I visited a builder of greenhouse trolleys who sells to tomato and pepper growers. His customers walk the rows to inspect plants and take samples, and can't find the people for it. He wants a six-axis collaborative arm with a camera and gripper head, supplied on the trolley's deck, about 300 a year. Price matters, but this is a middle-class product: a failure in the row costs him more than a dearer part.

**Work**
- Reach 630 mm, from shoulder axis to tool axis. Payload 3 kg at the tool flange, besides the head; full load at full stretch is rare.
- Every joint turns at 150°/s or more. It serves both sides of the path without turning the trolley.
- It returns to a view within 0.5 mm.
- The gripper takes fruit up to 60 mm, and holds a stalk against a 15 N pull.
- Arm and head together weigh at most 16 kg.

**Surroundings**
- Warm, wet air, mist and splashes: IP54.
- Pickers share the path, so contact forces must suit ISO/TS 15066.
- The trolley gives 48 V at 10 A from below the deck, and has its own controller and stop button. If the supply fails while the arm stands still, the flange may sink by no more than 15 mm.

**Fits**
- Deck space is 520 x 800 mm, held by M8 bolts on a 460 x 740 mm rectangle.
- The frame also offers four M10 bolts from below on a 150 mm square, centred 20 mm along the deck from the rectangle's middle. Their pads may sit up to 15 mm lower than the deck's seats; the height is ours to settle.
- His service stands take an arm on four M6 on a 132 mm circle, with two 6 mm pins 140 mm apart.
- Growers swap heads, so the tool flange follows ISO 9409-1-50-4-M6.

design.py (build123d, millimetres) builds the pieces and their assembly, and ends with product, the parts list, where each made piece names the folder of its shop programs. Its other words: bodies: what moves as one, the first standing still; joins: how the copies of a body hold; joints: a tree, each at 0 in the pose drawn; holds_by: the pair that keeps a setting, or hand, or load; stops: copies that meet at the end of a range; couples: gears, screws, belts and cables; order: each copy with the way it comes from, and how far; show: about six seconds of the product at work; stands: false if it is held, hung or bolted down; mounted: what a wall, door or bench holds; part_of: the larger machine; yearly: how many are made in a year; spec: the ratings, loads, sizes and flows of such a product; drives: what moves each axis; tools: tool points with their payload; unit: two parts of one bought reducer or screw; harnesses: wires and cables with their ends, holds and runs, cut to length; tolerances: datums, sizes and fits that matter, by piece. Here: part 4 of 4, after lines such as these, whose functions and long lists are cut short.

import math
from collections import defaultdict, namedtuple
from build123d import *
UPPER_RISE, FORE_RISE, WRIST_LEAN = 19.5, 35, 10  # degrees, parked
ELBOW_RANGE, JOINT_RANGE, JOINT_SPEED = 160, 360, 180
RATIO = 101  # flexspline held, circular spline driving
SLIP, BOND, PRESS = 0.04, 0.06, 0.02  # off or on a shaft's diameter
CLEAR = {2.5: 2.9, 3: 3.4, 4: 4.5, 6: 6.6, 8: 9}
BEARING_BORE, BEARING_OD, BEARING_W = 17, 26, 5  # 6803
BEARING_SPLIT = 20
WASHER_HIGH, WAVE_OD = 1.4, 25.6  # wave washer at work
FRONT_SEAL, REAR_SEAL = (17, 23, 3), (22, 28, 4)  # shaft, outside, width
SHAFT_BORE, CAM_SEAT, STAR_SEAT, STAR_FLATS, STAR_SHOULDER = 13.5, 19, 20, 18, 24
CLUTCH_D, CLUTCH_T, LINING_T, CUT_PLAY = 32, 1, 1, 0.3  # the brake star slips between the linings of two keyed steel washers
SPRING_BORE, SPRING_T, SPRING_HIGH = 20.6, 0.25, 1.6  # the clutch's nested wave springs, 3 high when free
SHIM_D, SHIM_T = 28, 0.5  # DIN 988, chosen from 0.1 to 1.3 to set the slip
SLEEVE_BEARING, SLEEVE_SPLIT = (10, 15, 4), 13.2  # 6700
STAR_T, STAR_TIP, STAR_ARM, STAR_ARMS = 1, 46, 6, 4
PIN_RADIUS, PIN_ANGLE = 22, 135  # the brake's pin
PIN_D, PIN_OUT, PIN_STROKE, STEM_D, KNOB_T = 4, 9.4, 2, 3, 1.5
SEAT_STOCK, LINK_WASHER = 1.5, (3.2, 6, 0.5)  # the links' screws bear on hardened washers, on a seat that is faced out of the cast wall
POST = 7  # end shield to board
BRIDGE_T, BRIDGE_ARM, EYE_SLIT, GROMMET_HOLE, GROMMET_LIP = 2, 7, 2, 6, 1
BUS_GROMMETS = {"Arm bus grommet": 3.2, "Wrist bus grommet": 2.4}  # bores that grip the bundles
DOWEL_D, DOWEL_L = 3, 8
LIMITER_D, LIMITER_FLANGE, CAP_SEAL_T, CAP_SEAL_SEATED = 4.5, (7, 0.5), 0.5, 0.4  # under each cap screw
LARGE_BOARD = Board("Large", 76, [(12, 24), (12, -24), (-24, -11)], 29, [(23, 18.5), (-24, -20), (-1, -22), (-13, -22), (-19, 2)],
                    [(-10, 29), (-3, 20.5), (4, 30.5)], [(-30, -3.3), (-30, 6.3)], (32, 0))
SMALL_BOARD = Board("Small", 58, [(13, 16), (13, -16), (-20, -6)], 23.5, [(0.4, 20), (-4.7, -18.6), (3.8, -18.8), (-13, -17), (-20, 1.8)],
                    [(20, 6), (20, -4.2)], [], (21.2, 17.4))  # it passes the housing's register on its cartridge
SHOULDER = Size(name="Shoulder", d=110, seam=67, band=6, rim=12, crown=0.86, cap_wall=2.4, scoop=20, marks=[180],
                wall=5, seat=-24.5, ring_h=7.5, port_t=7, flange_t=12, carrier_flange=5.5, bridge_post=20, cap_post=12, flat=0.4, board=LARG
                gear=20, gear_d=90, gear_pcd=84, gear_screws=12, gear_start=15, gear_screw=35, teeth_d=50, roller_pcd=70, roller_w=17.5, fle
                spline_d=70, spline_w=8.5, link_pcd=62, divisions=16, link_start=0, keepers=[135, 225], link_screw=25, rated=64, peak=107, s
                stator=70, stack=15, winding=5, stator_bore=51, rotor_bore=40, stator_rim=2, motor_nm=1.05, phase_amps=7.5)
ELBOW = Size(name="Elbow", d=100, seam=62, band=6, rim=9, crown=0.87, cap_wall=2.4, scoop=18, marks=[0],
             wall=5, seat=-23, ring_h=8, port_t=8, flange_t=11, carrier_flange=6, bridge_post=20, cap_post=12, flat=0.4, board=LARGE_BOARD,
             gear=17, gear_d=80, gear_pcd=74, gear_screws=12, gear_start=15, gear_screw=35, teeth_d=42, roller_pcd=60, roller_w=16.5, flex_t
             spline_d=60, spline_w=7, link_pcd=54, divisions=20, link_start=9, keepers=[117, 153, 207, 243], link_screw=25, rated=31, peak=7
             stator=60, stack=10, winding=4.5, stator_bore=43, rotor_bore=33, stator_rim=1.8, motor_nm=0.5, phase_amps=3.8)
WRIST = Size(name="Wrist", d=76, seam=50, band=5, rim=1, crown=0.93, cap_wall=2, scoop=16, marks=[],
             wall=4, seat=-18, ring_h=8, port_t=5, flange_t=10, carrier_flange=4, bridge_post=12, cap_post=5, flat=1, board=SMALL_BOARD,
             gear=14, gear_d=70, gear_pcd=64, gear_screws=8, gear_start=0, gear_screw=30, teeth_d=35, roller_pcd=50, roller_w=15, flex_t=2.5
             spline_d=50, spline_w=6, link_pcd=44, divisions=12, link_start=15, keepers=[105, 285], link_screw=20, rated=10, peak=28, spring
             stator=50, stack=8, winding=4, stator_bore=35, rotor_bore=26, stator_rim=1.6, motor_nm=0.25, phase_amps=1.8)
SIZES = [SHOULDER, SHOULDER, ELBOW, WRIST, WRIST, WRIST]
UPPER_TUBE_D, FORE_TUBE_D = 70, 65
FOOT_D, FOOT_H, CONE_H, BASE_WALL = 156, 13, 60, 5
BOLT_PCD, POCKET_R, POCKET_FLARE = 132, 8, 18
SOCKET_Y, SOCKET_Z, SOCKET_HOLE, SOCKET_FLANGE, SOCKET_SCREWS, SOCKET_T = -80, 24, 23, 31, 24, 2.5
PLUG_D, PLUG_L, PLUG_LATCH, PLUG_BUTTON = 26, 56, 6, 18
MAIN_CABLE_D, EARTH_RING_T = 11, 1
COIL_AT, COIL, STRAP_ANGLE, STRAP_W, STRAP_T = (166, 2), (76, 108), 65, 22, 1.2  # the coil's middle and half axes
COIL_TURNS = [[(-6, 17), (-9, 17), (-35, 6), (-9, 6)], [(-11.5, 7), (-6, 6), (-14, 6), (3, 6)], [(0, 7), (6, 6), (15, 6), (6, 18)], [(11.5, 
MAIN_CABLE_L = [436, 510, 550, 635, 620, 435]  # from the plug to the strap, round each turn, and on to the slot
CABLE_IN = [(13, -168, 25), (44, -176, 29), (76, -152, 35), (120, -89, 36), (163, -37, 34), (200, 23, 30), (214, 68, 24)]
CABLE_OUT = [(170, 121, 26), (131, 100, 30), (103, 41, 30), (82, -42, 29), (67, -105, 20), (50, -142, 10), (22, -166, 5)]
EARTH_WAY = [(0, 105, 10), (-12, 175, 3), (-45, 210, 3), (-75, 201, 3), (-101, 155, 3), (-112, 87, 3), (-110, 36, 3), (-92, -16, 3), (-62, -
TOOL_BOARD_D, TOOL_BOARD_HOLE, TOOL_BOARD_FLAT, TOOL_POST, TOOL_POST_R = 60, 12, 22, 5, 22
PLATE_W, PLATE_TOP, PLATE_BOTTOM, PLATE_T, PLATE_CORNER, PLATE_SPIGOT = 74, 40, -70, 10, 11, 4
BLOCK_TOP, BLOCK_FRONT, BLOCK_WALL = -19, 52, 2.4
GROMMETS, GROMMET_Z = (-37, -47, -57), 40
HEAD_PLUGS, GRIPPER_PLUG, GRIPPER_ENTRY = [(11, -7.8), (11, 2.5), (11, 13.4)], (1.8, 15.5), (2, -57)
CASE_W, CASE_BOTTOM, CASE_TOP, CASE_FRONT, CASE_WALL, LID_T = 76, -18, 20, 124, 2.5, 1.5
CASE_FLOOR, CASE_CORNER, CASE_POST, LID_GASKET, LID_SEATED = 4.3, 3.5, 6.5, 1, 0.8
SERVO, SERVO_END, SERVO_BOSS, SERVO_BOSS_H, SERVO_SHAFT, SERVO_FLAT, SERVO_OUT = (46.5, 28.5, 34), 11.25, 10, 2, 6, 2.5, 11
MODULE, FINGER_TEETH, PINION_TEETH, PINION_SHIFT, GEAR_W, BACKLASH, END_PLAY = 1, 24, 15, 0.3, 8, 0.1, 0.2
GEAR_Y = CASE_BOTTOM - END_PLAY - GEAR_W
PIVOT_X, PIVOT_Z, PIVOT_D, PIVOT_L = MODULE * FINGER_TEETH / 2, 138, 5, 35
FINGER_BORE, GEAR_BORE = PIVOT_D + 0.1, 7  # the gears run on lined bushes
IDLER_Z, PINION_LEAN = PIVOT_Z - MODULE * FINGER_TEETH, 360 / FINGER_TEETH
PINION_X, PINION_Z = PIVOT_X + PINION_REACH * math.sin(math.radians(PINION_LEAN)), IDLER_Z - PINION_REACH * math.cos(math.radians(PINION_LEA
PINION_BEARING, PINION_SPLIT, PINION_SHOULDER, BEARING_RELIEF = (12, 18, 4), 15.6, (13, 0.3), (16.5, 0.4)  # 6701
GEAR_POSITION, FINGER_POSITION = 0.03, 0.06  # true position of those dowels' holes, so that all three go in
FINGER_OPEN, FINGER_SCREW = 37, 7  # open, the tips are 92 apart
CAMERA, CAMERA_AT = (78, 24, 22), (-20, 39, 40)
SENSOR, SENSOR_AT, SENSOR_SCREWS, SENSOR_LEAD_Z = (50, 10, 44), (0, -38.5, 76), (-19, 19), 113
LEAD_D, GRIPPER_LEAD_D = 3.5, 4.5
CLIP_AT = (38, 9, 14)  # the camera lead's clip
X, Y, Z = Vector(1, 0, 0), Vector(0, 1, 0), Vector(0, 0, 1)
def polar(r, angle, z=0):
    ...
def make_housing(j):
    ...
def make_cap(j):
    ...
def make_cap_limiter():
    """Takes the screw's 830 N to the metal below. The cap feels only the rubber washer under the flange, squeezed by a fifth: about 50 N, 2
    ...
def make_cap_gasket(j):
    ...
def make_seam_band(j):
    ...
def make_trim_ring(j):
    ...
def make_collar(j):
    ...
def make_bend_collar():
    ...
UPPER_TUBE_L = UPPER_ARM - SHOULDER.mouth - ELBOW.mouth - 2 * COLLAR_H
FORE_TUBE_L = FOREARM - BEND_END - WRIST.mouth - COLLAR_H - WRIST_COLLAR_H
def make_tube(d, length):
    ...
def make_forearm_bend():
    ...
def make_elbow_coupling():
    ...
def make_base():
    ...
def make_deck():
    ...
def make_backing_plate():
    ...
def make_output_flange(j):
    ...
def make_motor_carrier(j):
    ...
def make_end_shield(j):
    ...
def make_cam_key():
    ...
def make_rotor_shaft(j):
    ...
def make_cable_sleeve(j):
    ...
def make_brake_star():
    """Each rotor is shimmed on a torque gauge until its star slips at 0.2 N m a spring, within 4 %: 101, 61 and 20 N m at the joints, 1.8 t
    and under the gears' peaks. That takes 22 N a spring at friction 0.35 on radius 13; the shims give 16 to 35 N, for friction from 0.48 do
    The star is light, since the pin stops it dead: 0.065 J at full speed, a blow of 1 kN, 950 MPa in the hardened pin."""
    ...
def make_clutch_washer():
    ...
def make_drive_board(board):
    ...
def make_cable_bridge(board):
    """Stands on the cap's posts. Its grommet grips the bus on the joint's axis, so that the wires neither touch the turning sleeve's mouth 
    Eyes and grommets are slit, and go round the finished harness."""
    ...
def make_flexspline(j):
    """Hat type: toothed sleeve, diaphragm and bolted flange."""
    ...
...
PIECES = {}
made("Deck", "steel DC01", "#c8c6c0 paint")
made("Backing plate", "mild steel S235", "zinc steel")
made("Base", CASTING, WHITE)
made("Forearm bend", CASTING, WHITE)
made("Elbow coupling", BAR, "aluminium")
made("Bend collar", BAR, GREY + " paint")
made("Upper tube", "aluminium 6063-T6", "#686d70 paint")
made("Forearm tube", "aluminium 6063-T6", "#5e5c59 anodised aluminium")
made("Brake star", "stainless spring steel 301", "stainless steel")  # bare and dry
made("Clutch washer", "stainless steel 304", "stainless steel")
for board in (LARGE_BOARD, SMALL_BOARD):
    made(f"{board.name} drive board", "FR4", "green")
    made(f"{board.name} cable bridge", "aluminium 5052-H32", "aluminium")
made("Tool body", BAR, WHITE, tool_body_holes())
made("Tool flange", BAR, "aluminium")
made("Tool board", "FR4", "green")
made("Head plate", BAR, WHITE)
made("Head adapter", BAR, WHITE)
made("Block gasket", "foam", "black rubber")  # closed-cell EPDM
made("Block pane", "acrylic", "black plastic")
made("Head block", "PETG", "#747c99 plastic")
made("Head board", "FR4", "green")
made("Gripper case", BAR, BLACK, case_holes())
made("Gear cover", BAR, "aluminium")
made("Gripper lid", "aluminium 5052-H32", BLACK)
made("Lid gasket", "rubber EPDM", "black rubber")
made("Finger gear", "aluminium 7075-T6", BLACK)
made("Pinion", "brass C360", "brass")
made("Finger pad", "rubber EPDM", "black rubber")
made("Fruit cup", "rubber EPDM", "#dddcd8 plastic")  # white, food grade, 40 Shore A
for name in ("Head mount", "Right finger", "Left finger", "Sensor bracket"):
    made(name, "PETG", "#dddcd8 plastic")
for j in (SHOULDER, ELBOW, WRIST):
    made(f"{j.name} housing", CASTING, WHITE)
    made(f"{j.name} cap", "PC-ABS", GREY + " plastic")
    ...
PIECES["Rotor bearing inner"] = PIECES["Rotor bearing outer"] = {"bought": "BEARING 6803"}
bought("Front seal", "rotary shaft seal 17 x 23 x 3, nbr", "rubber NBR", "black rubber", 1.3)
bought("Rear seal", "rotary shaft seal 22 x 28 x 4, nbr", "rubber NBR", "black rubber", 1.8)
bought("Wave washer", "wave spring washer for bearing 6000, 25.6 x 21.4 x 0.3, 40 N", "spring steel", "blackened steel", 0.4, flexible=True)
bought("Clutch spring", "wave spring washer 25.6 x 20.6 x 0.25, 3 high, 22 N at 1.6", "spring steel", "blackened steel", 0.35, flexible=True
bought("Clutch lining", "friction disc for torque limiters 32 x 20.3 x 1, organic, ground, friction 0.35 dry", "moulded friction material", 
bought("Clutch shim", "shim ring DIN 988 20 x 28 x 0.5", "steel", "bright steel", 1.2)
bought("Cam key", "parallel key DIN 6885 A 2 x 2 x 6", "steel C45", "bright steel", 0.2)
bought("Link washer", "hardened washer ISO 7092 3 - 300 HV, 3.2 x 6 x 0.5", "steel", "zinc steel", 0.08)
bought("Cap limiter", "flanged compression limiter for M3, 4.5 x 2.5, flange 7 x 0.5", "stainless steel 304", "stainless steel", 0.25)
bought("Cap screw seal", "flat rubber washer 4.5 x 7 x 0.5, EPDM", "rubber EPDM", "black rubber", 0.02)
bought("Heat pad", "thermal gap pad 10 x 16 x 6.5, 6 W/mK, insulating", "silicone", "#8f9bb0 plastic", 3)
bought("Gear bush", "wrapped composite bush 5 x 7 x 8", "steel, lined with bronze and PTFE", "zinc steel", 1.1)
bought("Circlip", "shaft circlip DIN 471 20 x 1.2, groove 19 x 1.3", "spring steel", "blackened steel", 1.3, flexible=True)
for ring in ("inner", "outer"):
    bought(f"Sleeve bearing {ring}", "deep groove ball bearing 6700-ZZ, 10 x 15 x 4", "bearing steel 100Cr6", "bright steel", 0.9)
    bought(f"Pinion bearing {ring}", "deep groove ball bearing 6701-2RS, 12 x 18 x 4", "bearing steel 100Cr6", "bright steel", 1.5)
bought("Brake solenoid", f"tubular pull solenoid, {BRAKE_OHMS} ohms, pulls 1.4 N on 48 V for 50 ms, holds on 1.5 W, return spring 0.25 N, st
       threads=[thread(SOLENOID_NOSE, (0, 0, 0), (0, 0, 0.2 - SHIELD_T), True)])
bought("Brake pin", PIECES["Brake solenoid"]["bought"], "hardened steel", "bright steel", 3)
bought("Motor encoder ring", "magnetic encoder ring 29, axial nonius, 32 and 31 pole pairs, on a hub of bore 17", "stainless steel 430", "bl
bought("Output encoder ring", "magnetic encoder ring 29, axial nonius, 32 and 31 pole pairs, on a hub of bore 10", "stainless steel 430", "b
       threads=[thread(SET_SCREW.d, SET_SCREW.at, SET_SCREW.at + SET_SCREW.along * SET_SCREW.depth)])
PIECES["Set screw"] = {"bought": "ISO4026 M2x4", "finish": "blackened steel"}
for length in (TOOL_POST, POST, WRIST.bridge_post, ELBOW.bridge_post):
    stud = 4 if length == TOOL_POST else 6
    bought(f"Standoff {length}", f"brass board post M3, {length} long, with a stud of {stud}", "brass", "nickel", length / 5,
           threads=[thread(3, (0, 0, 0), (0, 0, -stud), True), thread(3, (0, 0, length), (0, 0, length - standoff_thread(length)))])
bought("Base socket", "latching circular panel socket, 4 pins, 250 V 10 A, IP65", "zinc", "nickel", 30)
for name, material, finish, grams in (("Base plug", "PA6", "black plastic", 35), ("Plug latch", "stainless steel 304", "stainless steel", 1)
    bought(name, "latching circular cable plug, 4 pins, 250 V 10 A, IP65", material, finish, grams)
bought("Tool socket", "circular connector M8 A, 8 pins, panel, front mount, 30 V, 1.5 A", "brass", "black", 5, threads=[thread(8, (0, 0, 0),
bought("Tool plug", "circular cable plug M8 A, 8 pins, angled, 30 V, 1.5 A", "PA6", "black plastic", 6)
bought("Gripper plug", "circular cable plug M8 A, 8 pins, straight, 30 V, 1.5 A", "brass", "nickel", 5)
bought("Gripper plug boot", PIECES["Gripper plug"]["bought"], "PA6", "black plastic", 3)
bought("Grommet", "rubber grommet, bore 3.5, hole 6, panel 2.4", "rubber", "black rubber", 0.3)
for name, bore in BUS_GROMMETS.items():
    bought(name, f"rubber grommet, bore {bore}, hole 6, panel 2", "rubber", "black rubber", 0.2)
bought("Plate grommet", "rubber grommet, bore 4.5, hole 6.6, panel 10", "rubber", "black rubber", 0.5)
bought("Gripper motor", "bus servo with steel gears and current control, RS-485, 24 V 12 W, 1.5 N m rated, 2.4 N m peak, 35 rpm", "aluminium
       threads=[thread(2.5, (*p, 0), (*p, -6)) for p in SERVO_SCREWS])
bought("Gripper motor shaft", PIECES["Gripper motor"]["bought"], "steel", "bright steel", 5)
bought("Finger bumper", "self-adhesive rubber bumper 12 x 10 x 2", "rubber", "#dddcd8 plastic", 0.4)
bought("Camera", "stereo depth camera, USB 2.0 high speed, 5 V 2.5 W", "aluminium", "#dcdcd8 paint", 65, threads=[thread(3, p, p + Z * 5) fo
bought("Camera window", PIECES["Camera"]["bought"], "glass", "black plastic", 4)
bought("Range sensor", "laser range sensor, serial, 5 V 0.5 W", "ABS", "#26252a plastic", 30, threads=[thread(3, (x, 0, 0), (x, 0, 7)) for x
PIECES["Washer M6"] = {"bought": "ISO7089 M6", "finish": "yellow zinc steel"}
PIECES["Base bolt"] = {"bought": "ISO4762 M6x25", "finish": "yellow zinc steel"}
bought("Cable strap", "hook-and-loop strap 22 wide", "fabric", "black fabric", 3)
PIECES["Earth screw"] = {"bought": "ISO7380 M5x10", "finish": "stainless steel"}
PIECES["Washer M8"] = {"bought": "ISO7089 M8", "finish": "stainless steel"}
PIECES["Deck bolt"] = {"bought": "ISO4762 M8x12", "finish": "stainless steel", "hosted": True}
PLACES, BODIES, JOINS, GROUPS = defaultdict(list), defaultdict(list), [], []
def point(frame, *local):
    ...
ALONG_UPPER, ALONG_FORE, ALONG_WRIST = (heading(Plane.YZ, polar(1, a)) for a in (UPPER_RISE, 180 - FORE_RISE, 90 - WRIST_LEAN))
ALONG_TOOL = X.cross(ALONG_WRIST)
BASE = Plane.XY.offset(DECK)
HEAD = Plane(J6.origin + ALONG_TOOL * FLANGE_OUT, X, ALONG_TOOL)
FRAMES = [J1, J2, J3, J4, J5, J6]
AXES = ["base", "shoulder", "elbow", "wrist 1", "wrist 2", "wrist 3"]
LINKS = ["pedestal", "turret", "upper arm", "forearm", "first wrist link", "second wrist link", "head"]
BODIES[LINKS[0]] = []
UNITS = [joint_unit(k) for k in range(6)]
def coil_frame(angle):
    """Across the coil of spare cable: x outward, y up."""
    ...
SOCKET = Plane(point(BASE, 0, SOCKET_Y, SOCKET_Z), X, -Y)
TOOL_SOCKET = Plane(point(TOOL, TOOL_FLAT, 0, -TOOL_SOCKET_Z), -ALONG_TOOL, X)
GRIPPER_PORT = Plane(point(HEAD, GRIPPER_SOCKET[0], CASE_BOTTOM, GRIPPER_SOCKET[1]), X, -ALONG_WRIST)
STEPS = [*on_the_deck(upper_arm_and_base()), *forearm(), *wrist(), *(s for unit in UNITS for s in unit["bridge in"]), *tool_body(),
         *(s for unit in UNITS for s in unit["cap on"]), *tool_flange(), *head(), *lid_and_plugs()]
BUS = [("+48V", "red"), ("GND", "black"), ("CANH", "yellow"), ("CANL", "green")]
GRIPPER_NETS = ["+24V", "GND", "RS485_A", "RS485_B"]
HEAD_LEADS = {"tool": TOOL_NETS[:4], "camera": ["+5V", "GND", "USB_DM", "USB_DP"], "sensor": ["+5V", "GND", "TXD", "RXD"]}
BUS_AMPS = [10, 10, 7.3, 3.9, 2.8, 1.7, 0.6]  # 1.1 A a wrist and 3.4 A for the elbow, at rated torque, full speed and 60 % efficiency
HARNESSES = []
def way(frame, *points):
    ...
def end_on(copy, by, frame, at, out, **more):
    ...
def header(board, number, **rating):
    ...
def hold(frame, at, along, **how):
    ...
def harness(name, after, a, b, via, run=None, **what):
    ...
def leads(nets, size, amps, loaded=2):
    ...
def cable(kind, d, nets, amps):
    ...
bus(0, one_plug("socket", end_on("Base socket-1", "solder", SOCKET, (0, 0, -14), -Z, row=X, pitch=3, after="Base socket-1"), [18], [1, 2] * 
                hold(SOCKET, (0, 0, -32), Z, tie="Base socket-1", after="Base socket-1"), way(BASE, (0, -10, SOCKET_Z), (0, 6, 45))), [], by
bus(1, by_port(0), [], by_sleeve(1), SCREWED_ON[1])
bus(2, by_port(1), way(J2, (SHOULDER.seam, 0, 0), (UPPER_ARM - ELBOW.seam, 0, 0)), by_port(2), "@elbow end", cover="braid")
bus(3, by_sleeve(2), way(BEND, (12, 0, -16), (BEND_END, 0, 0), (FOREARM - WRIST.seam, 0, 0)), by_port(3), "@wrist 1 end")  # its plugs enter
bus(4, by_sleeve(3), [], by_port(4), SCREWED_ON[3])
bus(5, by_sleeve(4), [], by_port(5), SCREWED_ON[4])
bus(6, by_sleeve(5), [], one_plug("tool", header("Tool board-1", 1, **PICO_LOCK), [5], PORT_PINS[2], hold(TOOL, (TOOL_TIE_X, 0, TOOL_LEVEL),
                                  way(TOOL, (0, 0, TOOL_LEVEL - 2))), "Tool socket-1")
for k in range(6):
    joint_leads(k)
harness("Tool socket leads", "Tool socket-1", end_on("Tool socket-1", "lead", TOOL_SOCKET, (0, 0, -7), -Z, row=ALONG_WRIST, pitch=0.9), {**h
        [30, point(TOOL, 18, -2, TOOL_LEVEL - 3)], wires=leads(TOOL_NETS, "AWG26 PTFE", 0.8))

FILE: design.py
harness("Gripper socket leads", "Tool socket-2", end_on("Tool socket-2", "lead", GRIPPER_PORT, (0, 0, -7), -Z, row=ALONG_TOOL, pitch=0.9),
        end_on("Gripper motor-1", "JST PH 4", HEAD, (PINION_X + SERVO_END - SERVO[0], CASE_TOP - 8, PINION_Z), -X, row=ALONG_TOOL, fitted_in_place=True),
        [38, point(HEAD, -30, 9, 104)], wires=leads(GRIPPER_NETS, "AWG26 PTFE", 0.5))


def head_lead(k, start, via, **more):
    """In through a grommet in the side of the head block, to the plug behind it."""
    name, nets = list(HEAD_LEADS.items())[k]
    inward = [(PLATE_W / 2 + x, GROMMETS[k], GROMMET_Z) for x in (3, -5)]
    harness(f"{name.capitalize()} lead", None, start, {**header("Head board-1", k + 1), "fitted_in_place": True, "after": "Grommet-1"},
            [*via, *way(HEAD, *inward)], cables=cable("4x0.08 screened twisted pair cable" if name == "camera" else "4x0.14 twisted pair cable", LEAD_D, nets, 0.8 if name == "tool" else 0.5), **more)


head_lead(0, end_on("Tool socket-1", "M8 8", TOOL_SOCKET, (0, -16, 10), -Y, drawn="Tool plug-1", keyed="angled"), [105, *way(HEAD, (48, -31, -11), (52, -37, 8), (53, -37, 28))])
head_lead(1, end_on("Camera-1", "lead", HEAD, (-42, *CAMERA_AT[1:]), -Z),
          [114, *way(HEAD, (-35, 39, 21), (-17, 40, 14), (13, 39, 14), (31, 31, 14)), "clip", 118, *way(HEAD, (47, -18, 12), (53, -40, 16), (50, -47, 32))], holds={"clip": hold(HEAD, CLIP_AT, Y, by="Head mount-1")})
head_lead(2, end_on("Range sensor-1", "lead", HEAD, (SENSOR[0] / 2, SENSOR_AT[1], SENSOR_LEAD_Z), X),
          [132, *way(HEAD, (38, SENSOR_AT[1], SENSOR_LEAD_Z), (50, -37, 98), (48, -40, 72), (53, -54, 52))])
WRAP_WAY = Vector(1, 1, -4).normalized()  # tape is wound round the gripper lead where it hangs lowest
harness("Gripper lead", None, end_on("Tool socket-2", "M8 8", GRIPPER_PORT, (0, 0, 40), Z, drawn="Gripper plug boot-1"), {**header("Head board-1", 4), "fitted_in_place": True, "after": "Grommet-1"},
        [], runs=[["a", 94, *way(HEAD, (-40, -85, 112), (-25, -106, 82)), "wrap"], {"via": ["wrap", 30, "wrap end"], "cover": "tape"},
                  ["wrap end", 100, *way(HEAD, (0, -81, -10), (4, -69, -24)), "entry", 30, "b"]],
        holds={"wrap": hold(HEAD, (-19, -101, 57), WRAP_WAY), "wrap end": hold(HEAD, (-12, -93, 29), WRAP_WAY), "entry": hold(HEAD, (*GRIPPER_ENTRY, PLATE_T / 2), Z, by="Plate grommet-1")},
        cables=cable("4x0.14 twisted pair cable", GRIPPER_LEAD_D, GRIPPER_NETS, 0.5))


def coil_turn(turn):
    """From the strap round to the strap. COIL_TURNS says how far outside the coil's middle line a turn lies, and how high: at the strap, on the left, in front and on the right."""
    stations = list(zip((STRAP_ANGLE, 180, 270, 360, 360 + STRAP_ANGLE), map(Vector, COIL_TURNS[turn] + COIL_TURNS[turn + 1][:1])))
    points = [point(coil_frame(a + (b - a) * t), p + (q - p) * t) for (a, p), (b, q) in zip(stations, stations[1:]) for t in (0, 0.25, 0.5, 0.75)]
    return [MAIN_CABLE_L[turn + 1], *points[1:], f"strap {turn + 1}"]


harness("Main cable", "Cable strap-1", end_on("Base socket-1", "M23 4", SOCKET, (0, 0, SOCKET_T + PLUG_L), Z, drawn="Base plug-1"), {"by": "open", "at": point(BASE, 0, -178, -4), "out": Vector(8, 5, 3).normalized()},
        [MAIN_CABLE_L[0], *way(BASE, *CABLE_IN), "strap 0", *(step for turn in range(4) for step in coil_turn(turn)), MAIN_CABLE_L[-1], *way(BASE, *CABLE_OUT)],
        holds={f"strap {k}": hold(coil_frame(STRAP_ANGLE), places[0], Z, by="tape", on="Cable strap-1") for k, places in enumerate(COIL_TURNS)},
        cables=cable("4x1.5 twisted pair cable", MAIN_CABLE_D, [net for net, colour in BUS], BUS_AMPS[0]))
harness("Earth lead", "Earth screw-1", end_on("Earth screw-1", "ring M5", BASE, polar(BOLT_PCD / 2, 90, FOOT_H), Y, row=Z), {"by": "open", "at": point(BASE, -36, -180, -7), "out": Vector(0, 9, 4).normalized()},
        [580, *way(BASE, *EARTH_WAY)], wires=[["PE", "a.1", "b.1", "10 mm2 black"]])


def copies(name, piece):
    return [place * piece for place in PLACES[name]]


if __name__ == "__main__":
    assembly = Compound(children=[
        *copies("Deck", make_deck()),  # Deck
        *copies("Backing plate", make_backing_plate()),  # Backing plate
        *copies("Base", make_base()),  # Base
        *copies("Forearm bend", make_forearm_bend()),  # Forearm bend
        *copies("Elbow coupling", make_elbow_coupling()),  # Elbow coupling
        *copies("Bend collar", make_bend_collar()),  # Bend collar
        *copies("Upper tube", make_tube(UPPER_TUBE_D, UPPER_TUBE_L)),  # Upper tube
        *copies("Forearm tube", make_tube(FORE_TUBE_D, FORE_TUBE_L)),  # Forearm tube
        *copies("Brake star", make_brake_star()),  # Brake star
        *copies("Clutch washer", make_clutch_washer()),  # Clutch washer
        *copies("Large drive board", make_drive_board(LARGE_BOARD)),  # Large drive board
        *copies("Small drive board", make_drive_board(SMALL_BOARD)),  # Small drive board
        *copies("Large cable bridge", make_cable_bridge(LARGE_BOARD)),  # Large cable bridge
        *copies("Small cable bridge", make_cable_bridge(SMALL_BOARD)),  # Small cable bridge
        *copies("Tool body", make_tool_body()),  # Tool body
        *copies("Tool flange", make_tool_flange()),  # Tool flange
        *copies("Tool board", make_tool_board()),  # Tool board
        *copies("Head plate", make_head_plate()),  # Head plate
        *copies("Head adapter", make_head_adapter()),  # Head adapter
        *copies("Block gasket", make_block_gasket()),  # Block gasket
        *copies("Block pane", make_block_pane()),  # Block pane
        *copies("Head block", make_head_block()),  # Head block
        *copies("Head board", make_head_board()),  # Head board
        *copies("Gripper case", make_gripper_case()),  # Gripper case
        *copies("Gear cover", make_gear_cover()),  # Gear cover
        *copies("Gripper lid", make_gripper_lid()),  # Gripper lid
        *copies("Lid gasket", make_lid_gasket()),  # Lid gasket
        *copies("Finger gear", make_finger_gear()),  # Finger gear
        *copies("Pinion", make_pinion()),  # Pinion
        *copies("Finger pad", make_finger_pad()),  # Finger pad
        *copies("Fruit cup", make_fruit_cup()),  # Fruit cup
        *copies("Head mount", make_head_mount()),  # Head mount
        *copies("Right finger", make_finger(1)),  # Right finger
        *copies("Left finger", make_finger(-1)),  # Left finger
        *copies("Sensor bracket", make_sensor_bracket()),  # Sensor bracket
        *copies("Shoulder housing", make_housing(SHOULDER)),  # Shoulder housing
        *copies("Shoulder cap", make_cap(SHOULDER)),  # Shoulder cap
        *copies("Shoulder cap gasket", make_cap_gasket(SHOULDER)),  # Shoulder cap gasket
        *copies("Shoulder seam band", make_seam_band(SHOULDER)),  # Shoulder seam band
        *copies("Shoulder trim ring", make_trim_ring(SHOULDER)),  # Shoulder trim ring
        *copies("Shoulder collar", make_collar(SHOULDER)),  # Shoulder collar
        *copies("Shoulder output flange", make_output_flange(SHOULDER)),  # Shoulder output flange
        *copies("Shoulder motor carrier", make_motor_carrier(SHOULDER)),  # Shoulder motor carrier
        *copies("Shoulder end shield", make_end_shield(SHOULDER)),  # Shoulder end shield
        *copies("Shoulder rotor shaft", make_rotor_shaft(SHOULDER)),  # Shoulder rotor shaft
        *copies("Shoulder cable sleeve", make_cable_sleeve(SHOULDER)),  # Shoulder cable sleeve
        *copies("Shoulder flexspline", make_flexspline(SHOULDER)),  # Shoulder flexspline
        *copies("Shoulder circular spline", make_circular_spline(SHOULDER)),  # Shoulder circular spline
        *copies("Shoulder wave generator", make_wave_generator(SHOULDER)),  # Shoulder wave generator
        *copies("Shoulder output bearing inner", make_output_bearing_inner(SHOULDER)),  # Shoulder output bearing inner
        *copies("Shoulder output bearing outer", make_output_bearing_outer(SHOULDER)),  # Shoulder output bearing outer
        *copies("Shoulder stator stack", make_stator_stack(SHOULDER)),  # Shoulder stator stack
        *copies("Shoulder stator windings", make_stator_windings(SHOULDER)),  # Shoulder stator windings
        *copies("Shoulder Hall board", make_hall_board(SHOULDER)),  # Shoulder Hall board
        *copies("Shoulder magnet rotor", make_magnet_rotor(SHOULDER)),  # Shoulder magnet rotor
        *copies("Elbow housing", make_housing(ELBOW)),  # Elbow housing
        *copies("Elbow cap", make_cap(ELBOW)),  # Elbow cap
        *copies("Elbow cap gasket", make_cap_gasket(ELBOW)),  # Elbow cap gasket
        *copies("Elbow seam band", make_seam_band(ELBOW)),  # Elbow seam band
        *copies("Elbow trim ring", make_trim_ring(ELBOW)),  # Elbow trim ring
        *copies("Elbow collar", make_collar(ELBOW)),  # Elbow collar
        *copies("Elbow output flange", make_output_flange(ELBOW)),  # Elbow output flange
        *copies("Elbow motor carrier", make_motor_carrier(ELBOW)),  # Elbow motor carrier
        *copies("Elbow end shield", make_end_shield(ELBOW)),  # Elbow end shield
        *copies("Elbow rotor shaft", make_rotor_shaft(ELBOW)),  # Elbow rotor shaft
        *copies("Elbow cable sleeve", make_cable_sleeve(ELBOW)),  # Elbow cable sleeve
        *copies("Elbow flexspline", make_flexspline(ELBOW)),  # Elbow flexspline
        *copies("Elbow circular spline", make_circular_spline(ELBOW)),  # Elbow circular spline
        *copies("Elbow wave generator", make_wave_generator(ELBOW)),  # Elbow wave generator
        *copies("Elbow output bearing inner", make_output_bearing_inner(ELBOW)),  # Elbow output bearing inner
        *copies("Elbow output bearing outer", make_output_bearing_outer(ELBOW)),  # Elbow output bearing outer
        *copies("Elbow stator stack", make_stator_stack(ELBOW)),  # Elbow stator stack
        *copies("Elbow stator windings", make_stator_windings(ELBOW)),  # Elbow stator windings
        *copies("Elbow Hall board", make_hall_board(ELBOW)),  # Elbow Hall board
        *copies("Elbow magnet rotor", make_magnet_rotor(ELBOW)),  # Elbow magnet rotor
        *copies("Wrist housing", make_housing(WRIST)),  # Wrist housing
        *copies("Wrist cap", make_cap(WRIST)),  # Wrist cap
        *copies("Wrist cap gasket", make_cap_gasket(WRIST)),  # Wrist cap gasket
        *copies("Wrist seam band", make_seam_band(WRIST)),  # Wrist seam band
        *copies("Wrist trim ring", make_trim_ring(WRIST)),  # Wrist trim ring
        *copies("Wrist collar", make_collar(WRIST)),  # Wrist collar
        *copies("Wrist output flange", make_output_flange(WRIST)),  # Wrist output flange
        *copies("Wrist motor carrier", make_motor_carrier(WRIST)),  # Wrist motor carrier
        *copies("Wrist end shield", make_end_shield(WRIST)),  # Wrist end shield
        *copies("Wrist rotor shaft", make_rotor_shaft(WRIST)),  # Wrist rotor shaft
        *copies("Wrist cable sleeve", make_cable_sleeve(WRIST)),  # Wrist cable sleeve
        *copies("Wrist flexspline", make_flexspline(WRIST)),  # Wrist flexspline
        *copies("Wrist circular spline", make_circular_spline(WRIST)),  # Wrist circular spline
        *copies("Wrist wave generator", make_wave_generator(WRIST)),  # Wrist wave generator
        *copies("Wrist output bearing inner", make_output_bearing_inner(WRIST)),  # Wrist output bearing inner
        *copies("Wrist output bearing outer", make_output_bearing_outer(WRIST)),  # Wrist output bearing outer
        *copies("Wrist stator stack", make_stator_stack(WRIST)),  # Wrist stator stack
        *copies("Wrist stator windings", make_stator_windings(WRIST)),  # Wrist stator windings
        *copies("Wrist Hall board", make_hall_board(WRIST)),  # Wrist Hall board
        *copies("Wrist magnet rotor", make_magnet_rotor(WRIST)),  # Wrist magnet rotor
        *copies("Rotor bearing inner", make_bearing_ring(BEARING_BORE, BEARING_SPLIT - SLIP, BEARING_W)),  # Rotor bearing inner
        *copies("Rotor bearing outer", make_bearing_ring(BEARING_OD, BEARING_SPLIT, BEARING_W)),  # Rotor bearing outer
        *copies("Front seal", make_lip_seal(*FRONT_SEAL)),  # Front seal
        *copies("Rear seal", make_lip_seal(*REAR_SEAL)),  # Rear seal
        *copies("Wave washer", make_wave_washer(21.4, 0.3, WASHER_HIGH)),  # Wave washer
        *copies("Clutch spring", make_wave_washer(SPRING_BORE, SPRING_T, SPRING_HIGH)),  # Clutch spring
        *copies("Clutch lining", make_ring(STAR_SEAT + CUT_PLAY, CLUTCH_D, LINING_T, 0.1)),  # Clutch lining
        *copies("Clutch shim", make_flat_ring(STAR_SEAT, SHIM_D, SHIM_T)),  # Clutch shim
        *copies("Cam key", make_cam_key()),  # Cam key
        *copies("O-ring 36", make_o_ring(WRIST.front_ring)),  # O-ring 36
        *copies("O-ring 44", make_o_ring(ELBOW.front_ring)),  # O-ring 44
        *copies("O-ring 52", make_o_ring(SHOULDER.front_ring)),  # O-ring 52
        *copies("O-ring 62", make_o_ring(ELBOW.rear_ring)),  # O-ring 62

        *copies("O-ring 72", make_o_ring(SHOULDER.rear_ring)),  # O-ring 72
        *copies("Link washer", make_flat_ring(*LINK_WASHER)),  # Link washer
        *copies("Cap limiter", make_cap_limiter()),  # Cap limiter
        *copies("Cap screw seal", make_flat_ring(LIMITER_D, LIMITER_FLANGE[0], CAP_SEAL_T)),  # Cap screw seal
        *copies("Heat pad", make_heat_pad()),  # Heat pad
        *copies("Gear bush", make_ring(PIVOT_D + SLIP, GEAR_BORE, GEAR_W)),  # Gear bush
        *copies("Pinion bearing inner", make_bearing_ring(PINION_BEARING[0], PINION_SPLIT - SLIP, PINION_BEARING[2])),  # Pinion bearing inner
        *copies("Pinion bearing outer", make_bearing_ring(PINION_BEARING[1], PINION_SPLIT, PINION_BEARING[2])),  # Pinion bearing outer
        *copies("Circlip", make_circlip()),  # Circlip
        *copies("Sleeve bearing inner", make_bearing_ring(SLEEVE_BEARING[0], SLEEVE_SPLIT - SLIP, SLEEVE_BEARING[2])),  # Sleeve bearing inner
        *copies("Sleeve bearing outer", make_bearing_ring(SLEEVE_BEARING[1], SLEEVE_SPLIT, SLEEVE_BEARING[2])),  # Sleeve bearing outer
        *copies("Brake solenoid", make_brake_solenoid()),  # Brake solenoid
        *copies("Brake pin", make_brake_pin()),  # Brake pin
        *copies("Motor encoder ring", make_motor_encoder_ring()),  # Motor encoder ring
        *copies("Output encoder ring", make_output_encoder_ring()),  # Output encoder ring
        *copies("Set screw", make_set_screw(2, 4)),  # Set screw
        *copies("Standoff 5", make_standoff(TOOL_POST, 4)),  # Standoff 5
        *copies("Standoff 7", make_standoff(POST)),  # Standoff 7
        *copies("Standoff 12", make_standoff(WRIST.bridge_post)),  # Standoff 12
        *copies("Standoff 20", make_standoff(ELBOW.bridge_post)),  # Standoff 20
        *copies("Base socket", make_base_socket()),  # Base socket
        *copies("Base plug", make_base_plug()),  # Base plug
        *copies("Plug latch", make_plug_latch()),  # Plug latch
        *copies("Plug button", make_plug_button()),  # Plug button
        *copies("Tool socket", make_m8_socket()),  # Tool socket
        *copies("Tool plug", make_m8_angled_plug()),  # Tool plug
        *copies("Gripper plug", make_m8_coupling()),  # Gripper plug
        *copies("Gripper plug boot", make_m8_boot()),  # Gripper plug boot
        *copies("Grommet", make_grommet(LEAD_D, GROMMET_HOLE, BLOCK_WALL)),  # Grommet
        *copies("Arm bus grommet", make_slit_grommet(BUS_GROMMETS["Arm bus grommet"])),  # Arm bus grommet
        *copies("Wrist bus grommet", make_slit_grommet(BUS_GROMMETS["Wrist bus grommet"])),  # Wrist bus grommet
        *copies("Plate grommet", make_grommet(GRIPPER_LEAD_D, CLEAR[6], PLATE_T)),  # Plate grommet
        *copies("Gripper motor", make_gripper_motor()),  # Gripper motor
        *copies("Gripper motor shaft", make_gripper_motor_shaft()),  # Gripper motor shaft
        *copies("Finger bumper", make_finger_bumper()),  # Finger bumper
        *copies("Camera", make_camera()),  # Camera
        *copies("Camera window", make_camera_window()),  # Camera window
        *copies("Range sensor", make_range_sensor()),  # Range sensor
        *copies("Washer M6", make_ring(6.4, 12, 1.6, 0.1)),  # Washer M6
        *copies("Base bolt", make_screw("ISO4762", 6, 25)),  # Base bolt
        *copies("Cable strap", make_cable_strap()),  # Cable strap
        *copies("Earth screw", make_screw("ISO7380", 5, 10)),  # Earth screw
        *copies("Washer M8", make_ring(8.4, 16, 1.6, 0.1)),  # Washer M8
        *copies("Deck bolt", make_screw("ISO4762", 8, 12)),  # Deck bolt
        *copies("Dowel 3x8", make_dowel(3, 8)),  # Dowel 3x8
        *copies("Screw M2.5x10", make_screw("ISO4762", 2.5, 10)),  # Screw M2.5x10
        *copies("Screw M3x12", make_screw("ISO4762", 3, 12)),  # Screw M3x12
        *copies("Button screw M3x8", make_screw("ISO7380", 3, 8)),  # Button screw M3x8
        *copies("Screw M3x30", make_screw("ISO4762", 3, 30)),  # Screw M3x30
        *copies("Screw M3x35", make_screw("ISO4762", 3, 35)),  # Screw M3x35
        *copies("Dowel 5x12", make_dowel(5, 12)),  # Dowel 5x12
        *copies("Screw M3x25", make_screw("ISO4762", 3, 25)),  # Screw M3x25
        *copies("Button screw M3x5", make_screw("ISO7380", 3, 5)),  # Button screw M3x5
        *copies("Screw M3x20", make_screw("ISO4762", 3, 20)),  # Screw M3x20
        *copies("Screw M3x14", make_screw("ISO4762", 3, 14)),  # Screw M3x14
        *copies("Dowel 6x20", make_dowel(6, 20)),  # Dowel 6x20
        *copies("Screw M4x12", make_screw("ISO4762", 4, 12)),  # Screw M4x12
        *copies("Screw M3x8", make_screw("ISO4762", 3, 8)),  # Screw M3x8
        *copies("Screw M3x10", make_screw("ISO4762", 3, 10)),  # Screw M3x10
        *copies("Dowel 6x12", make_dowel(6, 12)),  # Dowel 6x12
        *copies("Tapping screw 2.2x6.5", make_screw("TAPPING", 2.2, 6.5)),  # Tapping screw 2.2x6.5
        *copies("Button screw M6x16", make_screw("ISO7380", 6, 16)),  # Button screw M6x16
        *copies("Screw M4x10", make_screw("ISO4762", 4, 10)),  # Screw M4x10
        *copies("Dowel 4x14", make_dowel(4, 14)),  # Dowel 4x14
        *copies("Tapping screw 2.9x13", make_screw("TAPPING", 2.9, 13)),  # Tapping screw 2.9x13
        *copies("Screw M2.5x6", make_screw("ISO4762", 2.5, 6)),  # Screw M2.5x6
        *copies("Dowel 5x24", make_dowel(5, 24)),  # Dowel 5x24
        *copies("Dowel 3x14", make_dowel(3, 14)),  # Dowel 3x14
        *copies("Button screw M3x6", make_screw("ISO7380", 3, 6)),  # Button screw M3x6
        *copies("Dowel 5x35", make_dowel(5, 35)),  # Dowel 5x35
        *copies("Screw M3x40", make_screw("ISO4762", 3, 40)),  # Screw M3x40
    ])

# The ranges are the bare arm's. This head hangs 70 under the tool's axis: while it is upright, the controller keeps wrist 2 between -50 and +227, clear of wrist 1.
ELBOW_FOLD = 180 - UPPER_RISE - FORE_RISE
RANGES = [[ELBOW_FOLD - ELBOW_RANGE, ELBOW_FOLD + ELBOW_RANGE] if axis == "elbow" else [-JOINT_RANGE, JOINT_RANGE] for axis in AXES]

product = {
    "name": "Greenhouse crop monitoring arm",
    "yearly": 300,
    "pieces": PIECES,
    "bodies": BODIES,
    "joins": JOINS,
    "joints": [
        *({"name": axis, "type": "hinge", "on": LINKS[k], "moves": LINKS[k + 1], "at": point(FRAMES[k], 0, 0, SIZES[k].spline_back + SIZES[k].roller_w / 2),
           "axis": FRAMES[k].z_dir, "range": RANGES[k]} for k, axis in enumerate(AXES)),
        *({"name": axis + " rotor", "type": "hinge", "on": LINKS[k + (k < 2)], "moves": axis + " rotor", "at": point(FRAMES[k], 0, 0, SIZES[k].rear_bearing + BEARING_W / 2),
           "axis": FRAMES[k].z_dir} for k, axis in enumerate(AXES)),
        *({"name": axis + " star", "type": "hinge", "on": axis + " rotor", "moves": axis + " star", "at": point(FRAMES[k], 0, 0, SIZES[k].star_z + STAR_T / 2),
           "axis": FRAMES[k].z_dir, "holds_by": UNITS[k]["clutch"]} for k, axis in enumerate(AXES)),
        *({"name": axis + " brake", "type": "slide", "on": LINKS[k + (k < 2)], "moves": axis + " brake", "at": point(FRAMES[k], polar(PIN_RADIUS, PIN_ANGLE, SIZES[k].shield_top)),
           "axis": -FRAMES[k].z_dir, "range": [0, PIN_STROKE], "holds_by": UNITS[k]["brake"]} for k, axis in enumerate(AXES)),
        {"name": "grip", "type": "hinge", "on": "head", "moves": "right finger", "at": point(HEAD, PIVOT_X, GEAR_Y, PIVOT_Z), "axis": ALONG_WRIST, "range": [0, FINGER_OPEN]},
        {"name": "left finger", "type": "hinge", "on": "head", "moves": "left finger", "at": point(HEAD, -PIVOT_X, GEAR_Y, PIVOT_Z), "axis": ALONG_WRIST, "range": [-FINGER_OPEN, 0]},
        {"name": "idler", "type": "hinge", "on": "head", "moves": "idler", "at": point(HEAD, PIVOT_X, GEAR_Y, IDLER_Z), "axis": ALONG_WRIST},
        {"name": "pinion", "type": "hinge", "on": "head", "moves": "pinion", "at": point(HEAD, PINION_X, CASE_BOTTOM + CASE_FLOOR, PINION_Z), "axis": ALONG_WRIST}],
    "stops": [*({"joint": axis + " brake", "at": end, "between": unit["brake"]} for axis, unit in zip(AXES, UNITS) for end in (0, PIN_STROKE)),
              {"joint": "grip", "at": FINGER_OPEN, "between": ["Right finger-1", "Finger bumper-1"]}],
    "couples": [
        *({"follows": axis + " rotor", "drive": axis, "ratio": -RATIO if k < 2 else RATIO, "between": UNITS[k]["gear"], "unit": True} for k, axis in enumerate(AXES)),
        {"follows": "left finger", "drive": "grip", "ratio": -1, "between": ["Finger gear-2", "Finger gear-1"]},
        {"follows": "idler", "drive": "grip", "ratio": -1, "between": ["Finger gear-3", "Finger gear-1"]},
        {"follows": "pinion", "drive": "idler", "ratio": -FINGER_TEETH / PINION_TEETH, "between": ["Pinion-1", "Finger gear-3"]}],
    # Size 20 is rated at the average torque that its gear may bear without end; its motor gives 1.05 x 101 x 0.7 = 74 N m. The others have their catalogue torque at 2000 rpm.
    "drives": [
        *({"joint": axis, "by": unit["motor"], "rated": j.rated, "peak": j.peak, "speed": JOINT_SPEED, "brake": True} for axis, unit, j in zip(AXES, UNITS, SIZES)),
        # The servo's 1.5 N m x 24 / 15, less a tenth in three greased meshes and their bushes, is 2.15 N m.
        # 14 N at each tip, 22 N at peak: with friction 0.6 they pull a stalk with 17 and 26 N. On a fruit the servo's current is turned down to 4 N.
        {"joint": "grip", "by": ["Gripper motor-1", "Gripper motor shaft-1"], "rated": 2, "peak": 3.2, "speed": 131}],
    "tools": [{"on": "Tool flange-1", "at": HEAD.origin, "payload_kg": 3}],
    "harnesses": HARNESSES,
    "tolerances": {name: {"features": [{"at": h.at + h.along * DOWEL_D, "d": h.d, "position": zone} for h in holes if h.kind == "ream"]} for name, holes, zone in (
        ("Finger gear", finger_gear_holes(), GEAR_POSITION), ("Right finger", finger_holes(1), FINGER_POSITION), ("Left finger", finger_holes(-1), FINGER_POSITION))},
    "order": GROUPS + STEPS,
    "show": [{"move": {"base": 80, "shoulder": -45, "elbow": 40, "wrist 1": 5, "wrist 2": 25}, "seconds": 1.6},
             {"move": {"base": 100, "wrist 2": -25, "grip": FINGER_OPEN}, "seconds": 1},
             {"move": {"shoulder": -85, "elbow": 65, "wrist 1": -10, "wrist 2": 0}, "seconds": 1},
             {"move": {"grip": 2, "wrist 3": 90}, "seconds": 0.8},
             {"move": dict.fromkeys([*AXES, "grip"], 0), "seconds": 1.8}],
    "stands": False,
    "mounted": ["Deck-1", *(f"Deck bolt-{n}" for n in (1, 2, 3, 4))],  # the trolley's frame holds the backing plate too, 10 lower
    "part_of": "greenhouse trolley",
    "spec": {"grams": 13000 + 1100 + 9800,  # the arm; head and deck with its backing plate are estimates
             "volts": 48, "watts": 480, "ip": 54,
             "mates": [["Tool flange-1", "PCD 50"], ["Base-1", "PCD 132"], ["Backing plate-1", "holes 150"]]},
}
